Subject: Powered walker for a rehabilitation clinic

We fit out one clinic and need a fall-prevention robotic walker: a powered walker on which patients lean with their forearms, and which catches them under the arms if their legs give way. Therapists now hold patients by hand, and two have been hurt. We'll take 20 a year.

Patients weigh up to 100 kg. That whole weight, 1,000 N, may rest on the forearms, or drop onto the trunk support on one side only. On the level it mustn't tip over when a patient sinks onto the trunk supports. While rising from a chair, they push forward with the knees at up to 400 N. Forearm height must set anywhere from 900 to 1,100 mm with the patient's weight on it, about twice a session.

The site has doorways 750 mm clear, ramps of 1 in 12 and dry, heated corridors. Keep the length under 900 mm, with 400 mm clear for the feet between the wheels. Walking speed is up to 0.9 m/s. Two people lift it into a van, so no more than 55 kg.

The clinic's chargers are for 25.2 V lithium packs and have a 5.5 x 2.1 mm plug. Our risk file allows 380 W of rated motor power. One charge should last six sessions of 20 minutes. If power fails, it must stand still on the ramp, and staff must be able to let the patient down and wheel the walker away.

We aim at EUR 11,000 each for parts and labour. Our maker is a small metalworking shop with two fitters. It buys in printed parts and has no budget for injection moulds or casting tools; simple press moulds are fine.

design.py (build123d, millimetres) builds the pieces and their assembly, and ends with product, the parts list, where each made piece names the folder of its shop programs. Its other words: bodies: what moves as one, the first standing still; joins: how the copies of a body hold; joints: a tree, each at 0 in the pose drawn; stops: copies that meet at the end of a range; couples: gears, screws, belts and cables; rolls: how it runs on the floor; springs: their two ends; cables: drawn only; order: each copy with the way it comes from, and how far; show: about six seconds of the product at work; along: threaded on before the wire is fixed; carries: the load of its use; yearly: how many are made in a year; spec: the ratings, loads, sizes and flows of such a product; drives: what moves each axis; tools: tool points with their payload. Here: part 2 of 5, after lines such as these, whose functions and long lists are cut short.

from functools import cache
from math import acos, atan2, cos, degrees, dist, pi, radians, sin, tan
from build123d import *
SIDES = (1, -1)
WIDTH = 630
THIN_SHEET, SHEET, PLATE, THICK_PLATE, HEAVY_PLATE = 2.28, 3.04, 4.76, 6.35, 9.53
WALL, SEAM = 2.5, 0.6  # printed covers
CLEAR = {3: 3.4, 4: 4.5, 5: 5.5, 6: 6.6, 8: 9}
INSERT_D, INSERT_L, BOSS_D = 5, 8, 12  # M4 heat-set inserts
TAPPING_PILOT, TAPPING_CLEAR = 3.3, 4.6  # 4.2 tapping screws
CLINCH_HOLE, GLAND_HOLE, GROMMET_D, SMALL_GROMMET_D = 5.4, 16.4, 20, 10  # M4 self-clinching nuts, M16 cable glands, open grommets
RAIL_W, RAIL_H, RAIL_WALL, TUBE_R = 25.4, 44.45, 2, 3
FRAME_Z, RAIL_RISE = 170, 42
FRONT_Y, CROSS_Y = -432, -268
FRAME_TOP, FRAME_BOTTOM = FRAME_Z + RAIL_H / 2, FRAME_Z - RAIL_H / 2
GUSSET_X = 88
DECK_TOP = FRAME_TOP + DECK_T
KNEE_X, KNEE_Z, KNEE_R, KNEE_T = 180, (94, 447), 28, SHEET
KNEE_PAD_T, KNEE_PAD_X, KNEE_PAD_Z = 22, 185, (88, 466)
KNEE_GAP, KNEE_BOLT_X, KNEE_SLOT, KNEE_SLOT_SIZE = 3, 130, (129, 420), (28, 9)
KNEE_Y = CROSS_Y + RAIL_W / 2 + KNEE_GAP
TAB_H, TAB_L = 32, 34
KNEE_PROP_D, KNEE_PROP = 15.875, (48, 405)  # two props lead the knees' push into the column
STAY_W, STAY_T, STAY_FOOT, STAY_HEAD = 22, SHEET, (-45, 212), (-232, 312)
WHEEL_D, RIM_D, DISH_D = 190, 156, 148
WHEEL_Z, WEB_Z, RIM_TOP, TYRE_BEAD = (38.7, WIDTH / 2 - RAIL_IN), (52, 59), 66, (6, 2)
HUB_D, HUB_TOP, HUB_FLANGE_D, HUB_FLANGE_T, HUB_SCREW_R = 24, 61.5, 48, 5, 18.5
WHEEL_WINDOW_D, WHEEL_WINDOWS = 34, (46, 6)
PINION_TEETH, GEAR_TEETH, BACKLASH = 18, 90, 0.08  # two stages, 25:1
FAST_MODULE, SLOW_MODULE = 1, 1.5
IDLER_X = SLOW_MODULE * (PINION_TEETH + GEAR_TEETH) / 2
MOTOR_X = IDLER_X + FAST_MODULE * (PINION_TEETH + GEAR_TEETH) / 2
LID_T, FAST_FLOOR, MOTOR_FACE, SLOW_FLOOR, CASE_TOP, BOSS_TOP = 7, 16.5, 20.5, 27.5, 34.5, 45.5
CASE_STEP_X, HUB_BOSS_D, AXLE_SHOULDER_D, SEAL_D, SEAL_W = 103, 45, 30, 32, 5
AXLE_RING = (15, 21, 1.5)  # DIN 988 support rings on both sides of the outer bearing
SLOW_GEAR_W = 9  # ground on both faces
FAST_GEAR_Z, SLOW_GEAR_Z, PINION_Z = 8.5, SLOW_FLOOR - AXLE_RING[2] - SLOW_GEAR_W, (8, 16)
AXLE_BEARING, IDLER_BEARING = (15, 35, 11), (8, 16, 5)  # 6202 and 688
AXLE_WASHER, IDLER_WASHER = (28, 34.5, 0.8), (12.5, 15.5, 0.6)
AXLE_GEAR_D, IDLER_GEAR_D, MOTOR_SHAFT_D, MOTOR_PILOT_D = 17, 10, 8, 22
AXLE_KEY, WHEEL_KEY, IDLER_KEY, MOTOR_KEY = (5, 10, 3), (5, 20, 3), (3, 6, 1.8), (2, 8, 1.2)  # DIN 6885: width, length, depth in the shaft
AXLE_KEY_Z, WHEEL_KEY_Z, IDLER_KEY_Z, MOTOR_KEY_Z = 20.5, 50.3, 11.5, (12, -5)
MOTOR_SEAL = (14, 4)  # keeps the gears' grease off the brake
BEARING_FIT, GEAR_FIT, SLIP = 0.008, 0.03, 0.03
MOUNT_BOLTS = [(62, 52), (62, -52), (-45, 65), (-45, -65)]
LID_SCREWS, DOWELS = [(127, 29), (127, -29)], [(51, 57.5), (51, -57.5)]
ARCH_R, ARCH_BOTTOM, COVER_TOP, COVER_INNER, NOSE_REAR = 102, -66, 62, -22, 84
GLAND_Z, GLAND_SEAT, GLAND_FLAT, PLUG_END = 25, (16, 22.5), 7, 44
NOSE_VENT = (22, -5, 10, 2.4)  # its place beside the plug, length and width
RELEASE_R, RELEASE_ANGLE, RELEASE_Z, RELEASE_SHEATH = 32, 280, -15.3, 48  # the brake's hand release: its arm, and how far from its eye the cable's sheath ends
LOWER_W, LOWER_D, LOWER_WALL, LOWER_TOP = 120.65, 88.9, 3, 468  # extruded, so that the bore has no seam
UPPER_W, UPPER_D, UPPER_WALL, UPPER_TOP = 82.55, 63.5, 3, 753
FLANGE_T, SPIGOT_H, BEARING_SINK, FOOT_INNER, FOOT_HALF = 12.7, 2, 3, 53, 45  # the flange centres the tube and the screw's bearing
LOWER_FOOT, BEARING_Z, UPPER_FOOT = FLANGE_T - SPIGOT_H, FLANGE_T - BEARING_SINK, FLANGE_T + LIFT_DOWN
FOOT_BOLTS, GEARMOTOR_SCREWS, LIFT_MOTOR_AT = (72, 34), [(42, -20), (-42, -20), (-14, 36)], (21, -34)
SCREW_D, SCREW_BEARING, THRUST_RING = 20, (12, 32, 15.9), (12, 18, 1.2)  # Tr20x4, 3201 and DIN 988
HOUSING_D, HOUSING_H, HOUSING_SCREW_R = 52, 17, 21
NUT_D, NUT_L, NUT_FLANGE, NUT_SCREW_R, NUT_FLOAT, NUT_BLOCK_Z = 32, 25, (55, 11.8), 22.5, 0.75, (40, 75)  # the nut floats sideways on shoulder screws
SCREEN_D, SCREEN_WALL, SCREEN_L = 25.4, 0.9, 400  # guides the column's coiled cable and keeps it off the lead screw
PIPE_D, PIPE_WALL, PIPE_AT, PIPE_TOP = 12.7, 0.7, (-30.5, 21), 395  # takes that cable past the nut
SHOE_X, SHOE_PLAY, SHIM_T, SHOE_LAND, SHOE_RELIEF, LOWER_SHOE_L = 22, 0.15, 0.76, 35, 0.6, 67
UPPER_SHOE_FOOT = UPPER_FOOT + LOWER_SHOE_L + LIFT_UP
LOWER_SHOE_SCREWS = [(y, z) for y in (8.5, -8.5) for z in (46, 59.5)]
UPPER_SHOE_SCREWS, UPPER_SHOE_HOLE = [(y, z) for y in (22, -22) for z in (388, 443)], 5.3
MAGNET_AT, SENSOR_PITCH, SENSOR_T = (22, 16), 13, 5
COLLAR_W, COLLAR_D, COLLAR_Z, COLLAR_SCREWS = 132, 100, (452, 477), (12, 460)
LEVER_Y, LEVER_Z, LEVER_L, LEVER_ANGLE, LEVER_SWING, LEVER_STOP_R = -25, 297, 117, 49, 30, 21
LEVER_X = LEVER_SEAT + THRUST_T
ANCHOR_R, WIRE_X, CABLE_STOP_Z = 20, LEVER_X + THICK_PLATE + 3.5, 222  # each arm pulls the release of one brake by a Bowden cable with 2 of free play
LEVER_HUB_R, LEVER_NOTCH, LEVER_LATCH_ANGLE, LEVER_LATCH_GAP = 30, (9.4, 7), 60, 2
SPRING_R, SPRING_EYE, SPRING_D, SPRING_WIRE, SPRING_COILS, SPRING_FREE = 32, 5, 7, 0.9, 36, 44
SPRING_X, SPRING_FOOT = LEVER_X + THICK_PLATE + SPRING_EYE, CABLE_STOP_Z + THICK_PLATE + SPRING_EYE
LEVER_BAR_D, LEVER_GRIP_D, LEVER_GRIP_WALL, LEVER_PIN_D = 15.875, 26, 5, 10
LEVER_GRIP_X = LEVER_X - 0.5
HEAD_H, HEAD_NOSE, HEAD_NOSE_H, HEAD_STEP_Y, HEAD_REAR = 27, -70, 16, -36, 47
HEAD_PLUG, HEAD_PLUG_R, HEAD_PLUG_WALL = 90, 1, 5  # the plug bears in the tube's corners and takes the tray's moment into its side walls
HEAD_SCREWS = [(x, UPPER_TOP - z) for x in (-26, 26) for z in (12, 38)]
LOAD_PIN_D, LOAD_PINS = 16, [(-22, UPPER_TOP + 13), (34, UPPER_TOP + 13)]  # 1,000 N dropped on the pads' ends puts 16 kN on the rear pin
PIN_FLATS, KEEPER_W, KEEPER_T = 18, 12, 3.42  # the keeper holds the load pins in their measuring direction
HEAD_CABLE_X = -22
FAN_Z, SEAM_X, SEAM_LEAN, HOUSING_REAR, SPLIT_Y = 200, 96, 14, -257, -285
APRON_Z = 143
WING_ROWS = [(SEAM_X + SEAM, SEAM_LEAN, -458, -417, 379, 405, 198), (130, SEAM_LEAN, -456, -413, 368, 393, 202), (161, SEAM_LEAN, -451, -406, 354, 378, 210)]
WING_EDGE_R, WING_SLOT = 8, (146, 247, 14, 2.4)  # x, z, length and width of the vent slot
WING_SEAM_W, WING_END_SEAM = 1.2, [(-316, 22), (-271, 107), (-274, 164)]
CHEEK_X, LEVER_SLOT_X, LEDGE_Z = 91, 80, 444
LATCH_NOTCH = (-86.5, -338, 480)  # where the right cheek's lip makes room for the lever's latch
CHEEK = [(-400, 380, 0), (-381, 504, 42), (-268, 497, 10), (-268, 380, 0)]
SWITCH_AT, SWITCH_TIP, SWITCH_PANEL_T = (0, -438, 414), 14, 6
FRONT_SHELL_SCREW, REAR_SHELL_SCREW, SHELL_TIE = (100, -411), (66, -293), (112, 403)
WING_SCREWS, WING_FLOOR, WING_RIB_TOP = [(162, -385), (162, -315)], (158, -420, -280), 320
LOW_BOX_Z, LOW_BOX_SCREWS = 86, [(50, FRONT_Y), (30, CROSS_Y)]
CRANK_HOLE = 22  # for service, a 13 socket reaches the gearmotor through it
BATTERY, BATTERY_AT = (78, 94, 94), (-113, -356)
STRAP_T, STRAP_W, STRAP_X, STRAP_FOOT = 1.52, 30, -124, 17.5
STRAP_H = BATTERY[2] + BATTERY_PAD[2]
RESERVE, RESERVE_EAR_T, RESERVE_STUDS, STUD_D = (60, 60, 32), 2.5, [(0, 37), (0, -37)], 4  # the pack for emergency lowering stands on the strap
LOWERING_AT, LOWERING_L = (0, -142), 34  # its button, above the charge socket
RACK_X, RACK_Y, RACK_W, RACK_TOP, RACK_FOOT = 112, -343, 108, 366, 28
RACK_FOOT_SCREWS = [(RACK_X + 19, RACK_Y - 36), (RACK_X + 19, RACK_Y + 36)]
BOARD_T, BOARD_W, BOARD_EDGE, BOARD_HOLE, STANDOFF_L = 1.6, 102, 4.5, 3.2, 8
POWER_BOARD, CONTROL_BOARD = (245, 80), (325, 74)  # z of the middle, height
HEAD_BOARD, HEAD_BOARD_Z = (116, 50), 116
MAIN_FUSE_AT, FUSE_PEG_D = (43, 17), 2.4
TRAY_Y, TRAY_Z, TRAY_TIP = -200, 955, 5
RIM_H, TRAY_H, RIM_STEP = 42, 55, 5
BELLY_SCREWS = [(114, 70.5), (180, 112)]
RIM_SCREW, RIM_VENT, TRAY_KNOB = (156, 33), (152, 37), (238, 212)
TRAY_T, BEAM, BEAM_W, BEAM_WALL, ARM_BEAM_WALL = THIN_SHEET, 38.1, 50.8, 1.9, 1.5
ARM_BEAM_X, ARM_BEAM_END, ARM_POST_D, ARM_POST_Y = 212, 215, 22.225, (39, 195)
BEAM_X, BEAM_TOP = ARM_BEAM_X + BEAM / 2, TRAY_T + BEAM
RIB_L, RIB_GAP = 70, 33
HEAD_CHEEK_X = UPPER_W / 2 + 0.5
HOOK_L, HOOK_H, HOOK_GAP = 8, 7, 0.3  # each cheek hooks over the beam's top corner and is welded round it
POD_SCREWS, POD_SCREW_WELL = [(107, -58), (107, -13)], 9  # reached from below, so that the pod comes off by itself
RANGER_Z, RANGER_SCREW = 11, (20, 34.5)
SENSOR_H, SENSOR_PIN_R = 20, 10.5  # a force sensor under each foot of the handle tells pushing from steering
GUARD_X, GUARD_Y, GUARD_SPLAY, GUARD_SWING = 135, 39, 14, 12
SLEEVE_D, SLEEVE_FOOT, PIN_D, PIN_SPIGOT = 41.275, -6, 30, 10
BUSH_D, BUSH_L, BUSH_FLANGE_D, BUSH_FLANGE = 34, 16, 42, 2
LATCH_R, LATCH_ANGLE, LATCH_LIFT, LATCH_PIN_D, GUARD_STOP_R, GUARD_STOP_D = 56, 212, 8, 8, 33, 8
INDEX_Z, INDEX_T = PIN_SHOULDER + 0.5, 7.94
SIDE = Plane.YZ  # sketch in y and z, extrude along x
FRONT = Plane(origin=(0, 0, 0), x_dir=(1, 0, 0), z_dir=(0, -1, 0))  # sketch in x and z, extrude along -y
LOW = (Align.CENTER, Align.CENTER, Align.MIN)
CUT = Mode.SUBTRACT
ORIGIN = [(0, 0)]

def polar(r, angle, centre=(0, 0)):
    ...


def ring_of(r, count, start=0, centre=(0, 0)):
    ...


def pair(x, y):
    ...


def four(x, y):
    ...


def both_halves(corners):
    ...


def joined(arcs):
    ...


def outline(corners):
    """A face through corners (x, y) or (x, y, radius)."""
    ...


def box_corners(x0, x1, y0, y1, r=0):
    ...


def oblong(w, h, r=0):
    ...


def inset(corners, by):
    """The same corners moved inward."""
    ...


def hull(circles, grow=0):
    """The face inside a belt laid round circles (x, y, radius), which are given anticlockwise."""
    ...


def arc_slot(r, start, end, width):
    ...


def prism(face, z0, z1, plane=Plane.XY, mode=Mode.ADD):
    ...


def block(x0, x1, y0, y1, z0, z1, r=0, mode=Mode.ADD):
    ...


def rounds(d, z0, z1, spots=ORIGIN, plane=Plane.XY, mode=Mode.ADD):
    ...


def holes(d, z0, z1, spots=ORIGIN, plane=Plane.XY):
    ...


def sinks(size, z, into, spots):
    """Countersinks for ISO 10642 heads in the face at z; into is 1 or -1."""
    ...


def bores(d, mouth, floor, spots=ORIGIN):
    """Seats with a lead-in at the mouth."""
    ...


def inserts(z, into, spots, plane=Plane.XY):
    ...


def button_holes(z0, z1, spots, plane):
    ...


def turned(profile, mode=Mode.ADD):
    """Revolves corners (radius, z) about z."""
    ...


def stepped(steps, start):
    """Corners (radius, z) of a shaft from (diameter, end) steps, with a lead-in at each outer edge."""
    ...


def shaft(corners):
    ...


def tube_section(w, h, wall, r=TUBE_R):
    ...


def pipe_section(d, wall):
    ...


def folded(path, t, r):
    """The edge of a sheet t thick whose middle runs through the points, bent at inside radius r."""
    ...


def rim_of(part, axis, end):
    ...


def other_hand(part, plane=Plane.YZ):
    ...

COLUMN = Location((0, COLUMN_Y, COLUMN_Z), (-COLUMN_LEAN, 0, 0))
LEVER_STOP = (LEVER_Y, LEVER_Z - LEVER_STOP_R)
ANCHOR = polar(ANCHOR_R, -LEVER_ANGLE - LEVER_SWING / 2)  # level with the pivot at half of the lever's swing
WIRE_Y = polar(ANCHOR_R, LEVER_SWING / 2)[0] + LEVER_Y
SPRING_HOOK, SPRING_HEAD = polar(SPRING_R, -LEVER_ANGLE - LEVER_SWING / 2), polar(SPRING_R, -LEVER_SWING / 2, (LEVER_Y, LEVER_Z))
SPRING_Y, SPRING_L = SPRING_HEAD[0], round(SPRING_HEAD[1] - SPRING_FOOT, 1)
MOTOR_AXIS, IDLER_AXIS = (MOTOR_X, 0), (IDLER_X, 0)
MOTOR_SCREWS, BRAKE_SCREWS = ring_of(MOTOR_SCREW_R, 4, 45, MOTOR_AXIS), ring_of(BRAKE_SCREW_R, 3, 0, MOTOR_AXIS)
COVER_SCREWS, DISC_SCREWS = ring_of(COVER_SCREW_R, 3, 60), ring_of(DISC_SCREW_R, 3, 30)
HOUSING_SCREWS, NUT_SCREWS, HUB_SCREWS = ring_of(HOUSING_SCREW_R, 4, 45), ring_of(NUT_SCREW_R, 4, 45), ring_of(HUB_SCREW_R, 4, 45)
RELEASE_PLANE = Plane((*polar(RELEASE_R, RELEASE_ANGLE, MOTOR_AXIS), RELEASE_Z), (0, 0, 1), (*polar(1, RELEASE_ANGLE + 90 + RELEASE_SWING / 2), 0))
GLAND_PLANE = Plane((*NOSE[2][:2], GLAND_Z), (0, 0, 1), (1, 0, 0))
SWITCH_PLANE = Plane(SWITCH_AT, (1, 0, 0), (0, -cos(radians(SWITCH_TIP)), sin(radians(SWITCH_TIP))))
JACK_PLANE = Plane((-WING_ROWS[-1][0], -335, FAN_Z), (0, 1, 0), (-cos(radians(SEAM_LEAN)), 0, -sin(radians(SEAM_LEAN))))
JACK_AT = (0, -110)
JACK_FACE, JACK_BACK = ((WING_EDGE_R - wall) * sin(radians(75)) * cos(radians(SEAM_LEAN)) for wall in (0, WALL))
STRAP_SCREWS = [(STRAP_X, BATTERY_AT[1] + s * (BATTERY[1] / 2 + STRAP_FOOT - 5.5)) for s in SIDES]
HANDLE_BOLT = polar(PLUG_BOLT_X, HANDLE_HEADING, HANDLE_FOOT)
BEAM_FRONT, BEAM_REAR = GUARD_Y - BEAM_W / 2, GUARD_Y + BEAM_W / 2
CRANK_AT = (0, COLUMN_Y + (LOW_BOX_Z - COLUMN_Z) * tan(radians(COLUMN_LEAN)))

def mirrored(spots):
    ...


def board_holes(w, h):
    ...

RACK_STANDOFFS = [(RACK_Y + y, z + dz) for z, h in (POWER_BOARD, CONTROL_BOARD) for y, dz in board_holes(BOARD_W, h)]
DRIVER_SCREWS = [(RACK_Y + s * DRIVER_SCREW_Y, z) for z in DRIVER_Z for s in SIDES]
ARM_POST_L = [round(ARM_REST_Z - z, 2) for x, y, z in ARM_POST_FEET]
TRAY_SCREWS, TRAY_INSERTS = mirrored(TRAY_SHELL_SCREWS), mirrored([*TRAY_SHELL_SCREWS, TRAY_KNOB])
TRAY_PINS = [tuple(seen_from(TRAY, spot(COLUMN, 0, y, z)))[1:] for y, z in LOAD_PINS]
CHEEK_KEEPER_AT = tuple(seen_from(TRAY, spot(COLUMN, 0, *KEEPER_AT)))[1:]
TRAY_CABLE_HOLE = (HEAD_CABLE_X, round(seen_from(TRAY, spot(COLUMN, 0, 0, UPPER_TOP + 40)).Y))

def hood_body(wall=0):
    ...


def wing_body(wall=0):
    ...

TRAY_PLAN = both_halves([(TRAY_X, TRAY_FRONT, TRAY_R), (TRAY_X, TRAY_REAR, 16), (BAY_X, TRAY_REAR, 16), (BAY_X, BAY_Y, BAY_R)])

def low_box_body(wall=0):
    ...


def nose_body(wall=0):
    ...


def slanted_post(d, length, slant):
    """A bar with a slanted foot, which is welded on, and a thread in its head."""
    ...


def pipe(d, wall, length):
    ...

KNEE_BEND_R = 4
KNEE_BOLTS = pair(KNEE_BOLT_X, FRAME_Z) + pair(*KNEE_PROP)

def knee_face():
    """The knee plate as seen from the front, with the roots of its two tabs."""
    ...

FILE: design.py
def make_knee_plate():
    tab = KNEE_X + KNEE_T / 2
    with BuildPart() as p:
        prism(knee_face(), 0, -KNEE_T, FRONT)
        for s in SIDES:
            prism(folded([(s * (KNEE_X - 12), KNEE_T / 2), (s * tab, KNEE_T / 2), (s * tab, TAB_L)], KNEE_T, KNEE_BEND_R), STAY_HEAD[1] - TAB_H / 2, STAY_HEAD[1] + TAB_H / 2)
        holes(CLEAR[6], -WIDTH, WIDTH, [(STAY_HEAD[0] - KNEE_Y, STAY_HEAD[1])], SIDE)
    return p.part


def make_knee_pad():
    notch = (KNEE_X - 22, STAY_HEAD[1] - TAB_H / 2 - 5, STAY_HEAD[1] + TAB_H / 2 + 5)
    half = [(KNEE_PAD_X, KNEE_PAD_Z[0], 34), (KNEE_PAD_X, notch[1], 10), (notch[0], notch[1], 8), (notch[0], notch[2], 8), (KNEE_PAD_X, notch[2], 10), (KNEE_PAD_X, KNEE_PAD_Z[1], 38)]
    with BuildPart() as p:
        loft([outline(both_halves(half)), Pos(0, 0, KNEE_PAD_T) * outline(inset(both_halves(half), 0.8))])
        fillet(rim_of(p.part, Axis.Z, -1), 7)
        with Locations(*KNEE_BOLTS):
            Cone(7, 8, KNEE_PAD_T, align=LOW, mode=CUT)
        with BuildSketch():
            with Locations(*pair(*KNEE_SLOT)):
                SlotOverall(*KNEE_SLOT_SIZE, rotation=90)
        extrude(amount=KNEE_PAD_T, taper=-2, mode=CUT)
    return p.part


# ---------------------------------------------------------------- Drive unit but for its covers and wheel


def gear_face(teeth, module):
    """A spur gear with 20 degree involute teeth, one of them on +x."""
    pitch = module * teeth / 2
    base, tip, root = pitch * cos(radians(20)), pitch + module, pitch - 1.25 * module
    involute = lambda r: (lambda a: tan(a) - a)(acos(min(base / r, 1)))
    half = lambda r: degrees((pi * module - 2 * BACKLASH) / (4 * pitch) + involute(pitch) - involute(r))
    radii = [max(base, root) + (tip - max(base, root)) * f for f in (0, 0.12, 0.35, 0.65, 1)]
    edges, step = [], 360 / teeth
    for k in range(teeth):
        at = lambda r, side, a=k * step: Vector(polar(r, a + side * half(r)))
        edges += [Edge.make_spline([at(r, side) for r in radii]) for side in SIDES]
        edges += [Edge.make_line(at(root, side), at(base, side)) for side in SIDES if root < base]
        edges += [Edge.make_three_point_arc(at(tip, -1), at(tip, 0), at(tip, 1)), Edge.make_three_point_arc(at(root, 1), polar(root, (k + 0.5) * step), at(root, -1, (k + 1) * step))]
    return Face(Wire.combine(edges)[0])


def tip_diameter(teeth, module):
    return module * (teeth + 2)


CASE_BELT = [(MOTOR_X, 0, 31), (IDLER_X, 0, 53), (0, 0, 76.5), (*MOUNT_BOLTS[2], 8.5), (0, 0, 76.5), (*MOUNT_BOLTS[3], 8.5), (0, 0, 76.5), (IDLER_X, 0, 53)]
SLOW_ROOM, FAST_ROOM = [(0, 142), (IDLER_X, 35)], [(IDLER_X, 96), (MOTOR_X, 48)]  # x and diameter of the gears' pockets
IDLER_RELIEF = (13, 0.5)  # keeps the inner ring off the seat's floor
MOUNT_THREAD_L, DOWEL_D, DOWEL_L = 15, 4, 12
DOWEL_SEAT = DOWEL_D - 0.02


def make_gear_case():
    with BuildPart() as p:
        prism(hull(CASE_BELT), LID_T, CASE_TOP)
        block(CASE_STEP_X, 200, -60, 60, MOTOR_FACE, CASE_TOP, mode=CUT)
        rounds(HUB_BOSS_D, CASE_TOP, BOSS_TOP)
        for rooms, floor in ((SLOW_ROOM, SLOW_FLOOR), (FAST_ROOM, FAST_FLOOR)):
            for x, d in rooms:
                holes(d, LID_T, floor, [(x, 0)])
        bores(AXLE_BEARING[1], SLOW_FLOOR, SLOW_FLOOR + AXLE_BEARING[2])
        holes(AXLE_SHOULDER_D, SLOW_FLOOR, BOSS_TOP)
        bores(SEAL_D, BOSS_TOP, BOSS_TOP - SEAL_W)
        bores(IDLER_BEARING[1], SLOW_FLOOR, SLOW_FLOOR + IDLER_BEARING[2], [IDLER_AXIS])
        holes(IDLER_RELIEF[0], SLOW_FLOOR, SLOW_FLOOR + IDLER_BEARING[2] + IDLER_RELIEF[1], [IDLER_AXIS])
        bores(MOTOR_PILOT_D, MOTOR_FACE, FAST_FLOOR, [MOTOR_AXIS])
        holes(CLEAR[4], FAST_FLOOR, MOTOR_FACE, MOTOR_SCREWS)
        sinks(4, FAST_FLOOR, 1, MOTOR_SCREWS)
        holes(6, LID_T, LID_T + MOUNT_THREAD_L, MOUNT_BOLTS)
        holes(4, LID_T, MOTOR_FACE, LID_SCREWS)
        holes(DOWEL_SEAT, LID_T, CASE_TOP, DOWELS)
        holes(4, SLOW_FLOOR, CASE_TOP, COVER_SCREWS)
    return p.part


LID_BOSS_Z, LID_SHAFT_HOLE, LID_POCKET = -7, MOTOR_SHAFT_D + 3, (48, 136, 4)  # the ring-shaped pocket: inside, outside, depth
LID_SEATS = [(AXLE_BEARING[1], AXLE_BEARING[2] + AXLE_WASHER[2], (0, 0)), (IDLER_BEARING[1], IDLER_BEARING[2] + IDLER_WASHER[2], IDLER_AXIS)]  # diameter, depth, centre


def make_gear_lid():
    with BuildPart() as p:
        prism(hull(CASE_BELT), 0, LID_T)
        rounds(HUB_BOSS_D, LID_BOSS_Z, 0)
        prism(pipe_section(LID_POCKET[1], (LID_POCKET[1] - LID_POCKET[0]) / 2), LID_T - LID_POCKET[2], LID_T, mode=CUT)
        for d, depth, centre in LID_SEATS:
            bores(d, LID_T, LID_T - depth, [centre])
        holes(LID_SHAFT_HOLE, 0, LID_T, [MOTOR_AXIS])
        bores(MOTOR_SEAL[0], LID_T, LID_T - MOTOR_SEAL[1], [MOTOR_AXIS])
        holes(CLEAR[6], 0, LID_T, MOUNT_BOLTS)
        holes(CLEAR[4], 0, LID_T, LID_SCREWS)
        holes(DOWEL_D + SLIP, 0, LID_T, DOWELS)
        holes(3, 0, LID_T, BRAKE_SCREWS)
    return p.part


AXLE_END, AXLE_THREAD_L, HUB_FOOT = HUB_TOP - 0.5, 19, SLOW_FLOOR + AXLE_BEARING[2] + AXLE_RING[2]
# The end screw clamps hub, rings, bearing and gear against the collar
AXLE_STEPS = [(AXLE_BEARING[0] + BEARING_FIT, LID_T), (AXLE_RING[1], SLOW_GEAR_Z), (AXLE_GEAR_D + GEAR_FIT, SLOW_GEAR_Z + SLOW_GEAR_W - 0.2),
              (AXLE_BEARING[0] + BEARING_FIT, SLOW_FLOOR + AXLE_BEARING[2]), (AXLE_BEARING[0] - SLIP, AXLE_END)]
AXLE_START = LID_T - AXLE_BEARING[2]
# The floor and the middle of each key seat
AXLE_KEY_SEATS = [(AXLE_GEAR_D / 2 - AXLE_KEY[2], AXLE_KEY_Z)]
WHEEL_KEY_SEATS = [(AXLE_BEARING[0] / 2 - WHEEL_KEY[2], WHEEL_KEY_Z)]
IDLER_KEY_SEATS = [(IDLER_GEAR_D / 2 - IDLER_KEY[2], IDLER_KEY_Z)]
MOTOR_KEY_SEATS = [(MOTOR_SHAFT_D / 2 - MOTOR_KEY[2], z - MOTOR_FACE) for z in MOTOR_KEY_Z]


def key_face(key):
    width, length, depth = key
    return hull([(0, s * (length - width) / 2, width / 2) for s in SIDES])


def key_seats(key, places):
    for floor, z in places:
        prism(Pos(0, z) * key_face(key), floor, floor + 2 * key[0], SIDE, CUT)


def keyway(d, key):
    """Width and reach of the keyway in a hub."""
    width, length, depth = key
    return width + SLIP, d / 2 + width - depth + 0.3


def keyed_bore(d, z0, z1, key):
    width, reach = keyway(d, key)
    bores(d, z0, z1)
    block(0, reach, -width / 2, width / 2, z0, z1, mode=CUT)


def make_axle():
    with BuildPart() as p:
        shaft(stepped(AXLE_STEPS, AXLE_START))
        holes(6, AXLE_END - AXLE_THREAD_L, AXLE_END)
        key_seats(AXLE_KEY, AXLE_KEY_SEATS)
        key_seats(WHEEL_KEY, WHEEL_KEY_SEATS)
    return p.part


IDLER_WINDOW_D, IDLER_WINDOWS = 20, ring_of(27, 6, 30)


def output_windows():
    return [Rot(0, 0, angle) * hull([(25, 0, 7), (47, -13, 8.5), (47, 13, 8.5)]) for angle in range(30, 360, 60)]


def make_output_gear():
    with BuildPart() as p:
        prism(gear_face(GEAR_TEETH, SLOW_MODULE), 0, SLOW_GEAR_W)
        keyed_bore(AXLE_GEAR_D, 0, SLOW_GEAR_W, AXLE_KEY)
        for window in output_windows():
            prism(window, 0, SLOW_GEAR_W, mode=CUT)
    return p.part


def make_idler_gear():
    with BuildPart() as p:
        prism(gear_face(GEAR_TEETH, FAST_MODULE), 0, THICK_PLATE)
        keyed_bore(IDLER_GEAR_D, THICK_PLATE, 0, IDLER_KEY)
        holes(IDLER_WINDOW_D, 0, THICK_PLATE, IDLER_WINDOWS)
    return p.part


IDLER_TEETH_Z = (FAST_GEAR_Z + THICK_PLATE, SLOW_FLOOR - 1)
IDLER_STEPS = [(IDLER_BEARING[0] + BEARING_FIT, LID_T), (IDLER_GEAR_D + GEAR_FIT, IDLER_TEETH_Z[0]), (tip_diameter(PINION_TEETH, SLOW_MODULE), IDLER_TEETH_Z[1]), (IDLER_GEAR_D, SLOW_FLOOR), (IDLER_BEARING[0] + BEARING_FIT, SLOW_FLOOR + IDLER_BEARING[2])]
IDLER_START = LID_T - IDLER_BEARING[2]


def make_idler_shaft():
    with BuildPart() as p:
        shaft(stepped(IDLER_STEPS, IDLER_START))
        key_seats(IDLER_KEY, IDLER_KEY_SEATS)
        holes(40, *IDLER_TEETH_Z)
        prism(gear_face(PINION_TEETH, SLOW_MODULE), *IDLER_TEETH_Z)
    return p.part


PINION_W, PINION_BORE = PINION_Z[1] - PINION_Z[0], MOTOR_SHAFT_D + 0.04


def make_motor_pinion():
    with BuildPart() as p:
        prism(gear_face(PINION_TEETH, FAST_MODULE), 0, PINION_W)
        keyed_bore(PINION_BORE, PINION_W, 0, MOTOR_KEY)
    return p.part


# The steel hub takes the key: 15 N m presses its flank with 67 MPa
HUB_FLANGE_Z = (WEB_Z[0] - HUB_FLANGE_T, WEB_Z[0])
HUB = stepped([(HUB_D, HUB_FLANGE_Z[0]), (HUB_FLANGE_D, HUB_FLANGE_Z[1]), (HUB_D - SLIP, HUB_TOP)], HUB_FOOT)
WHEEL_RIM, BEAD_Z = stepped([(RIM_D, RIM_TOP)], WHEEL_Z[0]), [(sum(WHEEL_Z) + s * TYRE_BEAD[0]) / 2 for s in (-1, 1)]


def make_wheel_hub():
    with BuildPart() as p:
        shaft(HUB)
        keyed_bore(AXLE_BEARING[0], HUB_FOOT, HUB_TOP, WHEEL_KEY)
        holes(5, *HUB_FLANGE_Z, HUB_SCREWS)
    return p.part


def make_wheel():
    with BuildPart() as p:
        shaft(WHEEL_RIM)
        holes(DISH_D, WHEEL_Z[0], WEB_Z[0])
        holes(DISH_D, WEB_Z[1], RIM_TOP)
        prism(pipe_section(RIM_D + 2, TYRE_BEAD[1] + 1), *BEAD_Z, mode=CUT)
        bores(HUB_D, *WEB_Z)
        holes(CLEAR[5], *WEB_Z, HUB_SCREWS)
        holes(WHEEL_WINDOW_D, *WEB_Z, ring_of(*WHEEL_WINDOWS))
        holes(3, *WEB_Z, DISC_SCREWS)
    return p.part


TYRE_W = WHEEL_Z[1] - WHEEL_Z[0]


def make_tyre():
    bore, half, bead, bead_half = RIM_D / 2 + 0.05, TYRE_W / 2, RIM_D / 2 + 0.05 - TYRE_BEAD[1], TYRE_BEAD[0] / 2 - 0.05
    with BuildPart() as p:
        turned([(bore, -half), (WHEEL_D / 2 - 0.8, -half, 7), (WHEEL_D / 2, 0), (WHEEL_D / 2 - 0.8, half, 7), (bore, half),
                (bore, bead_half), (bead, bead_half), (bead, -bead_half), (bore, -bead_half)])
    return p.part


DISC_FACE = WHEEL_Z[1] - 1


def make_wheel_disc():
    r, top = DISH_D / 2 - 0.4, WHEEL_Z[1]
    with BuildPart() as p:
        turned([(0, top - 2), (48, top - 2), (52, DISC_FACE - 2), (r - 2, DISC_FACE - 2), (r - 2, WEB_Z[1]), (r, WEB_Z[1]), (r, DISC_FACE, 2), (53, DISC_FACE), (50, top), (0, top)])
        rounds(10, WEB_Z[1], DISC_FACE - 1, DISC_SCREWS)
        holes(CLEAR[3], WEB_Z[1], top, DISC_SCREWS)
        sinks(3, DISC_FACE, -1, DISC_SCREWS)
    return p.part


def socket_face(d, flat):
    """The motor socket's thread, or its hole, with the flat that keeps it from turning."""
    y = (d * d / 4 - flat * flat) ** 0.5
    return joined([(Vector(flat, y), Vector(-d / 2, 0), Vector(flat, -y))])


def make_drive_cover():
    x, y, length, width = NOSE_VENT
    with BuildPart() as p:
        add(nose_body())
        add(nose_body(WALL), mode=CUT)
        block(-200, 250, -100, 100, -50, SEAM / 2, mode=CUT)
        block(-200, NOSE_REAR, -100, 100, -50, 100, mode=CUT)
        rounds(2 * ARCH_R, CASE_TOP, COVER_TOP - 0.5)
        holes(2 * (ARCH_R - WALL), CASE_TOP + WALL, 100)
        block(-200, 200, -200, ARCH_BOTTOM, 0, 100, mode=CUT)
        holes(HUB_BOSS_D + 0.6, 0, 100)
        holes(CLEAR[4], 0, 100, COVER_SCREWS)
        rounds(28, *GLAND_SEAT, plane=GLAND_PLANE)
        holes(22, GLAND_SEAT[1], 40, plane=GLAND_PLANE)
        prism(socket_face(GLAND_HOLE, GLAND_FLAT + 0.1), 10, 40, GLAND_PLANE, CUT)
        prism(hull([(x + s * (length - width) / 2, y, width / 2) for s in SIDES]), 10, 40, GLAND_PLANE, CUT)
    return p.part


def make_left_drive_cover():
    return other_hand(make_drive_cover(), Plane.XZ)


BRAKE_COVER_SEAT = -4


def make_brake_cover():
    with BuildPart() as p:
        add(nose_body())
        block(-200, NOSE_REAR, -100, 100, -50, 100, mode=CUT)
        with BuildPart(mode=CUT):
            add(nose_body(WALL))
            block(-200, NOSE_REAR + WALL, -100, 100, -50, 100, mode=CUT)
        block(-200, 250, -100, 100, -SEAM / 2, 100, mode=CUT)
        rounds(11, COVER_INNER + 1.5, 0, LID_SCREWS)
        holes(CLEAR[4], COVER_INNER, 0, LID_SCREWS)
        holes(8, COVER_INNER, BRAKE_COVER_SEAT, LID_SCREWS)
        rounds(10, RELEASE_SHEATH - 4, RELEASE_SHEATH + 8, plane=RELEASE_PLANE)
        holes(5.2, RELEASE_SHEATH, RELEASE_SHEATH + 8, plane=RELEASE_PLANE)
        holes(2.2, RELEASE_SHEATH - 4, RELEASE_SHEATH, plane=RELEASE_PLANE)
    return p.part


def make_left_brake_cover():
    return other_hand(make_brake_cover(), Plane.XZ)


# ---------------------------------------------------------------- Column

FLANGE_BORE, PIPE_HOLE = 26, PIPE_D + 0.1
BORE_X, BORE_Y = LOWER_W / 2 - LOWER_WALL, LOWER_D / 2 - LOWER_WALL
FLANGE_PLAN, SPIGOT_PLAN = (2 * GUSSET_X - 3, LOWER_D + 5, 5), (2 * BORE_X - 0.3, 2 * BORE_Y - 0.3, 1)


def make_column_flange():
    with BuildPart() as p:
        prism(oblong(*FLANGE_PLAN), 0, LOWER_FOOT)
        prism(oblong(*SPIGOT_PLAN), LOWER_FOOT, FLANGE_T)
        holes(FLANGE_BORE, 0, FLANGE_T)
        bores(SCREW_BEARING[1], FLANGE_T, BEARING_Z)
        holes(PIPE_HOLE, 0, FLANGE_T, [PIPE_AT])
        holes(CLEAR[8], 0, FLANGE_T, four(*FOOT_BOLTS))
        holes(5, 0, FLANGE_T, GEARMOTOR_SCREWS)
        holes(CLEAR[4], 0, FLANGE_T, HOUSING_SCREWS)
        sinks(4, 0, 1, HOUSING_SCREWS)
    return p.part


def make_lower_column():
    with BuildPart() as p:
        prism(tube_section(LOWER_W, LOWER_D, LOWER_WALL), LOWER_FOOT, LOWER_TOP)
        holes(UPPER_SHOE_HOLE, -LOWER_W, LOWER_W, UPPER_SHOE_SCREWS, SIDE)
        holes(TAPPING_PILOT, -LOWER_D, 0, pair(*COLLAR_SCREWS), FRONT)
    return p.part


def make_cable_pipe():
    return pipe(PIPE_D, PIPE_WALL, PIPE_TOP)


def make_cable_stop():
    wall, tip = LOWER_W / 2, WIRE_X + 6.5
    with BuildPart() as p:
        prism(outline([(wall, WIRE_Y - 9), (tip, WIRE_Y - 7, 5), (tip, SPRING_Y + 5, 4), (wall, SPRING_Y + 5)]), 0, THICK_PLATE)
        holes(6, 0, THICK_PLATE, [(WIRE_X, WIRE_Y)])
        holes(4, 0, THICK_PLATE, [(SPRING_X, SPRING_Y)])
    return p.part


LUG_HOLE = (LEVER_X + THICK_PLATE / 2 - LOWER_W / 2, 0)


def make_latch_lug():
    tip = LUG_HOLE[0] + 10
    with BuildPart() as p:
        prism(outline([(0, -11), (tip, -11, 9), (tip, 11, 9), (0, 11)]), 0, INDEX_T)
        holes(12, 0, INDEX_T, [LUG_HOLE])  # M12 x 1.5 index plunger
    return p.part


def make_lever_spring():
    return pipe(SPRING_D, SPRING_WIRE, SPRING_L)


def make_pivot_plate():
    with BuildPart() as p:
        block(LEVER_Y - 14, LEVER_Y + 14, LEVER_STOP[1] - 11, LEVER_Z + 14, 0, HEAVY_PLATE, 5)
        holes(8, 0, HEAVY_PLATE, [(LEVER_Y, LEVER_Z)])
        holes(5, 0, HEAVY_PLATE, [LEVER_STOP])
    return p.part


def make_upper_column():
    with BuildPart() as p:
        prism(tube_section(UPPER_W, UPPER_D, UPPER_WALL), UPPER_FOOT, UPPER_TOP)
        holes(CLEAR[5], -UPPER_W, UPPER_W, [(y, UPPER_FOOT + z) for y, z in LOWER_SHOE_SCREWS], SIDE)
        holes(CLEAR[6], -UPPER_D, 0, HEAD_SCREWS, FRONT)
    return p.part


# A shoe is an angle: x of its back and of its floor, y of its lip's outside and inside, y where its back ends
UPPER_SHOE = (BORE_X - SHIM_T, UPPER_W / 2 + SHOE_PLAY, BORE_Y - SHIM_T, UPPER_D / 2 + SHOE_PLAY, 12)
LOWER_SHOE = (BORE_X - SHOE_PLAY, UPPER_W / 2 + SHIM_T, BORE_Y - SHOE_PLAY, UPPER_D / 2 + SHIM_T, 1)
SHOE_SLEEVE = (10, 10)  # diameter and length of the steel sleeves that take the screws' load
SHOE_SEAT, SHOE_BORE, SHOE_COUNTERBORE = LOWER_SHOE[1] + SHOE_SLEEVE[1], SHOE_SLEEVE[0] - 0.1, 11
SHOE_RECESS = SHOE_SEAT - 0.6
MAGNET_D, MAGNET_L = 6, 12
MAGNET_BORE, MAGNET_FLOOR = MAGNET_D - 0.1, LOWER_SHOE[1] + MAGNET_L + 0.1
# The outside and the inside of each lip, as y and z
UPPER_LIP = ([(UPPER_SHOE[2], UPPER_SHOE_FOOT), (UPPER_SHOE[2], LOWER_TOP)],
             [(UPPER_SHOE[3] + SHOE_RELIEF, UPPER_SHOE_FOOT), (UPPER_SHOE[3], LOWER_TOP - SHOE_LAND), (UPPER_SHOE[3], LOWER_TOP)])
LOWER_LIP = ([(LOWER_SHOE[2], 0), (LOWER_SHOE[2], SHOE_LAND), (LOWER_SHOE[2] - SHOE_RELIEF, LOWER_SHOE_L)], [(LOWER_SHOE[3], 0), (LOWER_SHOE[3], LOWER_SHOE_L)])


def shoe_face(end, edge):
    return outline([(end, edge[0][1]), *edge, (end, edge[-1][1])])


def shoe(sizes, lip):
    back, floor, outside, inside, end = sizes
    prism(shoe_face(end, lip[0]), SHOE_X, back, SIDE)
    prism(shoe_face(0, lip[1]), 0, floor, SIDE, CUT)


def make_upper_shoe():
    with BuildPart() as p:
        shoe(UPPER_SHOE, UPPER_LIP)
        holes(4, 0, LOWER_W, UPPER_SHOE_SCREWS[:2], SIDE)
    return p.part


def make_mirrored_upper_shoe():
    return other_hand(make_upper_shoe(), Plane.XZ)


def make_lower_shoe():
    with BuildPart() as p:
        shoe(LOWER_SHOE, LOWER_LIP)
        holes(SHOE_BORE, 0, LOWER_W, LOWER_SHOE_SCREWS[:2], SIDE)
        holes(SHOE_COUNTERBORE, SHOE_RECESS, LOWER_W, LOWER_SHOE_SCREWS[:2], SIDE)
        holes(MAGNET_BORE, 0, MAGNET_FLOOR, [MAGNET_AT], SIDE)
    return p.part


def make_mirrored_lower_shoe():
    return other_hand(make_lower_shoe(), Plane.XZ)


LIP_SHIM_W, SHIM_EDGE = 16, 1  # both shims of an upper shoe run into the lower column's corner, so that the shoe doesn't pry it open
LIP_SHIM_X = (SHOE_X + LIP_SHIM_W / 2, BORE_X - SHIM_EDGE - LIP_SHIM_W / 2)  # the middle of those on the upper and of those in the lower column


def make_lip_shim():
    with BuildPart() as p:
        block(-LIP_SHIM_W / 2, LIP_SHIM_W / 2, 0, SHOE_LAND, 0, SHIM_T, 1)
    return p.part


def make_upper_shim():
    with BuildPart() as p:
        block(UPPER_SHOE[4], BORE_Y - SHIM_EDGE, UPPER_SHOE_FOOT, LOWER_TOP, 0, SHIM_T, 1)
        holes(CLEAR[4], 0, SHIM_T, UPPER_SHOE_SCREWS[:2])
    return p.part


def make_lower_shim():
    with BuildPart() as p:
        block(LOWER_SHOE[4], UPPER_D / 2 - TUBE_R - 1, 0, LOWER_SHOE_L, 0, SHIM_T, 1)
        holes(CLEAR[5], 0, SHIM_T, LOWER_SHOE_SCREWS[:2])
    return p.part


BLOCK_W, BLOCK_D, BLOCK_R = UPPER_W - 2 * UPPER_WALL - 0.2, UPPER_D - 2 * UPPER_WALL - 0.2, 4

BLOCK_THREAD_L, HEAD_THREAD_L, NUT_BORE, NUT_BORE_L, SCREEN_BORE = 14, 15, NUT_D + 2 * NUT_FLOAT, NUT_L + 1, SCREEN_D + 0.1
NOTCH = (PIPE_AT[0] + PIPE_D / 2 + 1.5, PIPE_AT[1] - PIPE_D / 2 - 1.5)  # the corner that passes the cable pipe
NUT_BLOCK_PLAN = [*box_corners(-BLOCK_W / 2, BLOCK_W / 2, -BLOCK_D / 2, BLOCK_D / 2, BLOCK_R)[:3], (NOTCH[0], BLOCK_D / 2, 1), (*NOTCH, 7), (-BLOCK_W / 2, NOTCH[1], 1)]


def make_nut_block():
    with BuildPart() as p:
        prism(outline(NUT_BLOCK_PLAN), *NUT_BLOCK_Z)
        bores(NUT_BORE, NUT_BLOCK_Z[0], NUT_BLOCK_Z[0] + NUT_BORE_L)
        bores(SCREEN_BORE, *NUT_BLOCK_Z[::-1])
        holes(5, NUT_BLOCK_Z[0], NUT_BLOCK_Z[0] + BLOCK_THREAD_L, NUT_SCREWS)
        for s in SIDES:
            holes(5, s * BLOCK_W / 2, s * (BLOCK_W / 2 - BLOCK_THREAD_L), LOWER_SHOE_SCREWS, SIDE)
    return p.part


def make_screw_screen():
    return pipe(SCREEN_D, SCREEN_WALL, SCREEN_L)


BEARING_HOUSING, HOUSING_SEAT_L, HOUSING_THREAD_L = stepped([(HOUSING_D, HOUSING_H)], 0), SCREW_BEARING[2] - BEARING_SINK, 10


def make_bearing_housing():
    with BuildPart() as p:
        shaft(BEARING_HOUSING)
        bores(SCREW_BEARING[1], 0, HOUSING_SEAT_L)
        holes(FLANGE_BORE, 0, HOUSING_H)
        holes(4, 0, HOUSING_THREAD_L, HOUSING_SCREWS)
    return p.part


def make_collar():
    with BuildPart() as p:
        prism(oblong(COLLAR_W, COLLAR_D, 7), *COLLAR_Z)
        fillet(rim_of(p.part, Axis.Z, -1), 2.5)
        prism(oblong(LOWER_W + 0.6, LOWER_D + 0.6, TUBE_R), COLLAR_Z[0], LOWER_TOP, mode=CUT)
        prism(oblong(UPPER_W + 1.2, UPPER_D + 1.2, TUBE_R), *COLLAR_Z, mode=CUT)
        prism(outline([(-16, COLLAR_Z[1] + 1), (0, COLLAR_Z[1] - 17, 3), (16, COLLAR_Z[1] + 1)]), COLLAR_D / 2 - 1.5, COLLAR_D, FRONT, CUT)
        holes(TAPPING_CLEAR, -COLLAR_D, 0, pair(*COLLAR_SCREWS), FRONT)
    return p.part


LEVER_SLOT = (270 - LEVER_ANGLE - LEVER_SWING, 270 - LEVER_ANGLE)


def make_lever_arm():
    width, depth = LEVER_NOTCH
    with BuildPart() as p:
        prism(hull([(0, 0, 13), (0, LEVER_L, 10)]), 0, THICK_PLATE)
        prism(hull([(0, 0, LEVER_HUB_R), (*SPRING_HOOK, 6)]), 0, THICK_PLATE)
        prism(arc_slot(LEVER_STOP_R, *LEVER_SLOT, 8.7), 0, THICK_PLATE, mode=CUT)
        prism(Rot(0, 0, LEVER_LATCH_ANGLE - LEVER_ANGLE) * Pos(LEVER_HUB_R, 0) * oblong(2 * depth, width, 0.6), 0, THICK_PLATE, mode=CUT)
        holes(LEVER_PIN_D, 0, THICK_PLATE)
        holes(5, 0, THICK_PLATE, [ANCHOR])
        holes(4, 0, THICK_PLATE, [SPRING_HOOK])
        holes(CLEAR[6], 0, THICK_PLATE, [(0, LEVER_L)])
    return p.part


LEVER_THREAD_L = 14


def make_lever_bar():
    with BuildPart() as p:
        rounds(LEVER_BAR_D, -LEVER_X, LEVER_X)
        for s in SIDES:
            holes(6, s * LEVER_X, s * (LEVER_X - LEVER_THREAD_L))
    return p.part


def make_lever_grip():
    with BuildPart() as p:
        prism(pipe_section(LEVER_GRIP_D, LEVER_GRIP_WALL), -LEVER_GRIP_X, LEVER_GRIP_X)
    return p.part


HEAD_PLAN = [(-UPPER_W / 2, HEAD_NOSE, 14), (UPPER_W / 2, HEAD_NOSE, 14), (UPPER_W / 2, HEAD_REAR, TUBE_R), (-UPPER_W / 2, HEAD_REAR, TUBE_R)]
HEAD_CABLE_D, HEAD_POCKET, HEAD_POCKET_L = PIPE_D - 2 * PIPE_WALL, box_corners(HEAD_PLUG_WALL - BLOCK_W / 2, BLOCK_W / 2 - HEAD_PLUG_WALL, 6 - BLOCK_D / 2, 10, 10), HEAD_PLUG
HEAD_RECESS, HEAD_RECESS_L = (BLOCK_W - 2 * HEAD_PLUG_WALL, BLOCK_D - 2 * HEAD_PLUG_WALL, 10), 40  # room for the screw's screen and the coiled cable


def make_head_block():
    with BuildPart() as p:
        prism(outline(HEAD_PLAN), UPPER_TOP, UPPER_TOP + HEAD_H)
        block(-UPPER_W, UPPER_W, HEAD_NOSE, HEAD_STEP_Y, UPPER_TOP + HEAD_NOSE_H, UPPER_TOP + HEAD_H, mode=CUT)
        prism(oblong(BLOCK_W, BLOCK_D, HEAD_PLUG_R), UPPER_TOP - HEAD_PLUG, UPPER_TOP)
        holes(LOAD_PIN_D, -UPPER_W, UPPER_W, LOAD_PINS, SIDE)
        prism(outline(HEAD_POCKET), UPPER_TOP - HEAD_PLUG, UPPER_TOP - HEAD_PLUG + HEAD_POCKET_L, mode=CUT)
        prism(oblong(*HEAD_RECESS), UPPER_TOP - HEAD_PLUG, UPPER_TOP - HEAD_PLUG + HEAD_RECESS_L, mode=CUT)
        holes(HEAD_CABLE_D, UPPER_TOP - HEAD_PLUG, UPPER_TOP + HEAD_H, [(HEAD_CABLE_X, 0)])
        holes(6, -BLOCK_D / 2, HEAD_THREAD_L - BLOCK_D / 2, HEAD_SCREWS, FRONT)
    return p.part


def make_pin_keeper():
    with BuildPart() as p:
        prism(oblong(dist(*LOAD_PINS) - PIN_FLATS - 0.4, KEEPER_W, 1), 0, KEEPER_T)
        holes(CLEAR[4], 0, KEEPER_T)
    return p.part


# ---------------------------------------------------------------- Housing


def hood_block(x0, x1, y0, y1, z0, z1):
    """A lug that grows out of the hood's wall without breaking through it."""
    return hood_body(1) & Solid.make_box(x1 - x0, y1 - y0, z1 - z0, Plane((x0, y0, z0)))


@cache
def hood_shell():
    window = [(-447, 190), (-411, 364, 50), (-335, 392, 120), (HOUSING_REAR - 10, 389, 10), (HOUSING_REAR - 10, 190)]
    ties = [hood_block(x - 6.5, x + 6.5, SPLIT_Y - 14, HOUSING_REAR, z - 6.5, z + 30) for x, z in pair(*SHELL_TIE)]
    with BuildPart() as p:
        add(hood_body())
        add(hood_body(WALL), mode=CUT)
        prism(outline(window), -200, 200, SIDE, CUT)
        block(-200, 200, FRONT_Y - RAIL_W / 2 - 1, 0, 0, DECK_TOP + 0.3, mode=CUT)
        block(-LEVER_SLOT_X, LEVER_SLOT_X, -500, CHEEK[2][0] - WALL - 0.5, LEDGE_Z + 0.5, 600, mode=CUT)
        block(-LOWER_W / 2, LOWER_W / 2, -394, -360, LEDGE_Z - 3, LEDGE_Z + 0.5)
        prism(oblong(LOWER_W + 2, LOWER_D + 2, TUBE_R), 200, 400, Plane(COLUMN), CUT)
        add(ties)
    return p.part


def make_front_shell():
    x, y = FRONT_SHELL_SCREW
    groove = (hood_body() - hood_body(1.2)) & Solid.make_box(300, 60, 2, Plane((-150, -500, FAN_Z)))
    lugs = [hood_block(s * 87 - 5, s * 87 + 5, -480, y + 6, DECK_TOP, DECK_TOP + 12) for s in SIDES]
    with BuildPart() as p:
        add(hood_shell())
        block(-200, 200, SPLIT_Y, 0, 0, 600, mode=CUT)
        add(groove, mode=CUT)
        block(LATCH_NOTCH[0], 0, LATCH_NOTCH[1], 0, LATCH_NOTCH[2], 600, 3, CUT)
        add(lugs)
        for s in SIDES:
            block(s * (x - 4) - 10, s * (x - 4) + 10, y - 5.5, y + 5.5, DECK_TOP, DECK_TOP + 13, 4)
        inserts(DECK_TOP, 1, pair(x, y))
        inserts(-SPLIT_Y, 1, pair(*SHELL_TIE), FRONT)
        rounds(33, -SWITCH_PANEL_T, 0, plane=SWITCH_PLANE)
        holes(27, 0, 10, plane=SWITCH_PLANE)
        button_holes(-20, 10, ORIGIN, SWITCH_PLANE)
    return p.part


TIE_SEAT = SPLIT_Y + 6


def make_rear_shell():
    with BuildPart() as p:
        add(hood_shell())
        block(-200, 200, -600, SPLIT_Y, 0, 600, mode=CUT)
        for x, y in pair(*REAR_SHELL_SCREW):
            block(x - 6, x + 6, y - 6, HOUSING_REAR - 1, DECK_TOP, DECK_TOP + 13, 2)
        inserts(DECK_TOP, 1, pair(*REAR_SHELL_SCREW))
        holes(CLEAR[4], -HOUSING_REAR, -SPLIT_Y, pair(*SHELL_TIE), FRONT)
        holes(8.4, -HOUSING_REAR, -TIE_SEAT, pair(*SHELL_TIE), FRONT)
        holes(KNEE_PROP_D + 3, -HOUSING_REAR - 1, -SPLIT_Y, pair(*KNEE_PROP), FRONT)
    return p.part


@cache
def make_wing():
    floor_x, floor_front, floor_rear = WING_FLOOR
    end = Plane((WING_ROWS[-1][0], 0, FAN_Z), (0, 1, 0), (cos(radians(SEAM_LEAN)), 0, -sin(radians(SEAM_LEAN))))
    with BuildPart() as p:
        add(wing_body())
        add(wing_body(WALL), mode=CUT)
        block(0, floor_x, floor_front, floor_rear, 0, 232, mode=CUT)
        rounds(BOSS_D, DECK_TOP, DECK_TOP + 24, WING_SCREWS)
        with BuildPart():
            for x, y in WING_SCREWS:
                prism(outline([(x - 5, DECK_TOP + 12), (x + 50, DECK_TOP + 12), (x + 50, WING_RIB_TOP), (x + 31, WING_RIB_TOP)]), -y - 3, -y + 3, FRONT)
            add(wing_body(1.5), mode=Mode.INTERSECT)
        inserts(DECK_TOP, 1, WING_SCREWS)
        for a, b in zip(WING_END_SEAM, WING_END_SEAM[1:]):
            prism(hull([(*a, WING_SEAM_W), (*b, WING_SEAM_W)]), JACK_FACE - 1.1, 20, end, CUT)
        x, z, length, width = WING_SLOT
        with BuildPart(mode=CUT):
            block(0, WIDTH, -500, floor_front - 12, z - WING_SEAM_W / 2, z + WING_SEAM_W / 2)
            add(wing_body(0.8), mode=CUT)
        prism(hull([(x + s * (length - width) / 2, z, width / 2) for s in SIDES]), -floor_front, 500, FRONT, CUT)
    return p.part


def make_battery_wing():
    with BuildPart() as p:
        add(make_wing().mirror(Plane.YZ))
        holes(8.4, 0, 20, [JACK_AT], JACK_PLANE)  # 5.5 x 2.1 charge socket
        button_holes(0, 20, [LOWERING_AT], JACK_PLANE)
    return p.part


LOW_BOX_SEAT = FRAME_BOTTOM - 3


def make_low_box():
    screws = mirrored(LOW_BOX_SCREWS)
    with BuildPart() as p:
        add(low_box_body())
        add(low_box_body(WALL), mode=CUT)
        with BuildPart():
            rounds(14, LOW_BOX_Z + 1, FRAME_BOTTOM, screws)
            add(low_box_body(1), mode=Mode.INTERSECT)
        block(-100, 100, -500, FRONT_Y - RAIL_W / 2 - 0.5, APRON_Z - 0.5, FRAME_Z, mode=CUT)
        holes(TAPPING_CLEAR, LOW_BOX_Z, FRAME_Z, screws)
        holes(9.5, LOW_BOX_Z, LOW_BOX_SEAT, screws)
        holes(CRANK_HOLE, LOW_BOX_Z, LOW_BOX_Z + WALL, [CRANK_AT])
    return p.part


STRAP_R = 1.6
STRAP_PATH = both_halves([(BATTERY[1] / 2 + STRAP_FOOT, STRAP_T / 2), (BATTERY[1] / 2 + STRAP_T / 2 + 0.5, STRAP_T / 2), (BATTERY[1] / 2 + STRAP_T / 2 + 0.5, STRAP_H + STRAP_T / 2)])
STRAP_TAB_W, STRAP_TAB_L = 20, 14
STRAP_TABS = [(BATTERY_AT[0] - STRAP_X + x, z) for x, z in both_halves([(BATTERY[0] / 2 + STRAP_T / 2 + 0.5, STRAP_H + STRAP_T / 2 - down) for down in (STRAP_TAB_L, 0)])]


def make_battery_strap():
    with BuildPart() as p:
        prism(folded(STRAP_PATH, STRAP_T, STRAP_R), -STRAP_W / 2, STRAP_W / 2, SIDE)
        prism(folded(STRAP_TABS, STRAP_T, STRAP_R), -STRAP_TAB_W / 2, STRAP_TAB_W / 2, FRONT)
        holes(CLEAR[4], 0, STRAP_T, [(0, y - BATTERY_AT[1]) for x, y in STRAP_SCREWS])
        holes(STUD_D, STRAP_H, STRAP_H + STRAP_T, RESERVE_STUDS)
    return p.part


RACK_R, STANDOFF_HOLE = 2.5, 4.2
RACK_PATH = [(RACK_X + THIN_SHEET / 2, RACK_TOP), (RACK_X + THIN_SHEET / 2, DECK_TOP + THIN_SHEET / 2), (RACK_X + RACK_FOOT, DECK_TOP + THIN_SHEET / 2)]


def make_electronics_plate():
    with BuildPart() as p:
        prism(folded(RACK_PATH, THIN_SHEET, RACK_R), -RACK_Y - RACK_W / 2, -RACK_Y + RACK_W / 2, FRONT)
        holes(STANDOFF_HOLE, 0, 200, RACK_STANDOFFS, SIDE)
        holes(CLEAR[4], 0, 200, DRIVER_SCREWS, SIDE)
        holes(CLEAR[4], DECK_TOP, DECK_TOP + THIN_SHEET, RACK_FOOT_SCREWS)
    return p.part


def bare_board(w, h):
    with BuildPart() as p:
        prism(oblong(w, h), 0, BOARD_T)
        holes(BOARD_HOLE, 0, BOARD_T, board_holes(w, h))
    return p.part


def make_power_board():
    with BuildPart() as p:
        add(bare_board(BOARD_W, POWER_BOARD[1]))
        holes(FUSE_PEG_D, 0, BOARD_T, [MAIN_FUSE_AT])
    return p.part


def make_control_board():
    return bare_board(BOARD_W, CONTROL_BOARD[1])


def make_head_board():
    return bare_board(*HEAD_BOARD)


# ---------------------------------------------------------------- Tray

GUARD_PIVOTS = pair(GUARD_X, GUARD_Y)
SLEEVE_HOLE, CHEEK_SLOT = 41.5, (-30, BEAM_REAR)
PIN_CABLE_HOLE = (-66, -36)
TRAY_GROMMETS = [TRAY_CABLE_HOLE, PIN_CABLE_HOLE]
# Windows under the beams, which close them; the beams are welded in along their edges
DECK_WINDOWS = [(x0, x1, BEAM_FRONT + 7, BEAM_REAR - 7) for x0, x1 in ((4, 28), (60, 106), (164, BEAM_X - 8))] + [(ARM_BEAM_X - 13, ARM_BEAM_X + 13, BEAM_REAR + 8, ARM_BEAM_END - 10)]


def make_tray_deck():
    with BuildPart() as p:
        prism(outline(inset(TRAY_PLAN, WALL + 0.8)), 0, TRAY_T)
        holes(SLEEVE_HOLE, 0, TRAY_T, GUARD_PIVOTS)
        for s in SIDES:  # a slot's narrow end sets its cheek, and its wide end leaves room for the weld
            block(*sorted((s * (HEAD_CHEEK_X - 0.1), s * (HEAD_CHEEK_X + PLATE + 0.3))), CHEEK_SLOT[0] - 1, BEAM_FRONT, 0, TRAY_T, mode=CUT)
            block(*sorted((s * (HEAD_CHEEK_X - 6), s * (HEAD_CHEEK_X + PLATE + 6))), BEAM_FRONT - 8, CHEEK_SLOT[1] + 1, 0, TRAY_T, 1, CUT)
        for x0, x1, y0, y1 in DECK_WINDOWS:
            for s in SIDES:
                block(*sorted((s * x0, s * x1)), y0, y1, 0, TRAY_T, 6, CUT)
        holes(CLEAR[8], 0, TRAY_T, pair(*HANDLE_BOLT))
        holes(3.2, 0, TRAY_T, pair(HANDLE_BOLT[0], HANDLE_BOLT[1] + SENSOR_PIN_R))
        holes(POD_SCREW_WELL, 0, TRAY_T, mirrored(POD_SCREWS))
        holes(CLEAR[4], 0, TRAY_T, TRAY_INSERTS)
        holes(CLINCH_HOLE, 0, TRAY_T, mirrored(BELLY_SCREWS))
        holes(GROMMET_D, 0, TRAY_T, TRAY_GROMMETS)
    return p.part


def make_tray_beam():
    with BuildPart() as p:
        prism(tube_section(BEAM_W, BEAM, BEAM_WALL), -BEAM_X, BEAM_X, SIDE)
        holes(SLEEVE_HOLE, -BEAM, BEAM, pair(GUARD_X, 0))
    return p.part


RIM_PILOT = (RIM_SCREW[0], RIM_SCREW[1] - BEAM_TOP + BEAM / 2)


def make_arm_beam():
    with BuildPart() as p:
        prism(tube_section(BEAM, BEAM, ARM_BEAM_WALL), -BEAM_REAR, -ARM_BEAM_END, FRONT)
        holes(TAPPING_PILOT, -BEAM, BEAM, [RIM_PILOT], SIDE)
    return p.part


def make_front_arm_post():
    return slanted_post(ARM_POST_D, ARM_POST_L[0], TRAY_TIP)


def make_rear_arm_post():
    return slanted_post(ARM_POST_D, ARM_POST_L[1], TRAY_TIP)


def make_head_cheek():
    (front, front_z), (rear, rear_z) = TRAY_PINS
    start, beam, end = CHEEK_SLOT[0], BEAM_FRONT, CHEEK_SLOT[1]
    under, over = BEAM_TOP + HOOK_GAP, BEAM_TOP + HOOK_H
    hook = [(beam, under), (beam + HOOK_L, under), (beam + HOOK_L, over, 4), (beam - 8, over, 4)]
    with BuildPart() as p:
        prism(outline([(front - 17, -0.5), (front - 17, front_z - 14, 15), (rear, rear_z - 18, 18), (beam + 14, -36, 12), (end, -12, 4), (end, TRAY_T),
                       (beam, TRAY_T), *hook, (start, TRAY_T + 4, 4), (start, -0.5)]), 0, PLATE)
        holes(LOAD_PIN_D, 0, PLATE, TRAY_PINS)
        holes(4, 0, PLATE, [CHEEK_KEEPER_AT])
    return p.part


RIB_X = [s * (HANDLE_BOLT[0] + side * RIB_GAP / 2) for s in SIDES for side in SIDES]


def make_tray_rib():
    root = BEAM_FRONT
    with BuildPart() as p:
        prism(outline([(root, TRAY_T), (root, BEAM_TOP - 4), (root - RIB_L, 16, 4), (root - RIB_L, TRAY_T)]), 0, SHEET)
    return p.part


SLEEVE = stepped([(SLEEVE_D, TRAY_H)], SLEEVE_FOOT)


def make_guard_sleeve():
    with BuildPart() as p:
        shaft(SLEEVE)
        bores(BUSH_D, SLEEVE_FOOT, 0)
        bores(BUSH_D, TRAY_H, 0)
    return p.part


LATCH_ANGLES = (LATCH_ANGLE - GUARD_SWING, LATCH_ANGLE)  # open and shut
LATCH_BELT = [(0, 0, 26), *[(*polar(LATCH_R, angle), 10) for angle in LATCH_ANGLES]]


def make_latch_plate():
    with BuildPart() as p:
        prism(hull(LATCH_BELT), 0, PLATE)
        holes(SLEEVE_HOLE, 0, PLATE)
        # A long hole, so that the latch finds it after welding. Only a shut guard latches; the tray's tip keeps an open one on its stop
        prism(hull([(*polar(LATCH_R + s * 0.5, LATCH_ANGLE), LATCH_PIN_D / 2 + 0.1) for s in SIDES]), 0, PLATE, mode=CUT)
        prism(arc_slot(GUARD_STOP_R, *LATCH_ANGLES, GUARD_STOP_D + 0.6), 0, PLATE, mode=CUT)
    return p.part


def ranger_window(plane):
    prism(oblong(20, 16, 2), -10, 10, plane, CUT)
    holes(CLEAR[3], -10, 0, pair(*RANGER_SCREW), plane)
    holes(6.4, 0, 10, pair(*RANGER_SCREW), plane)
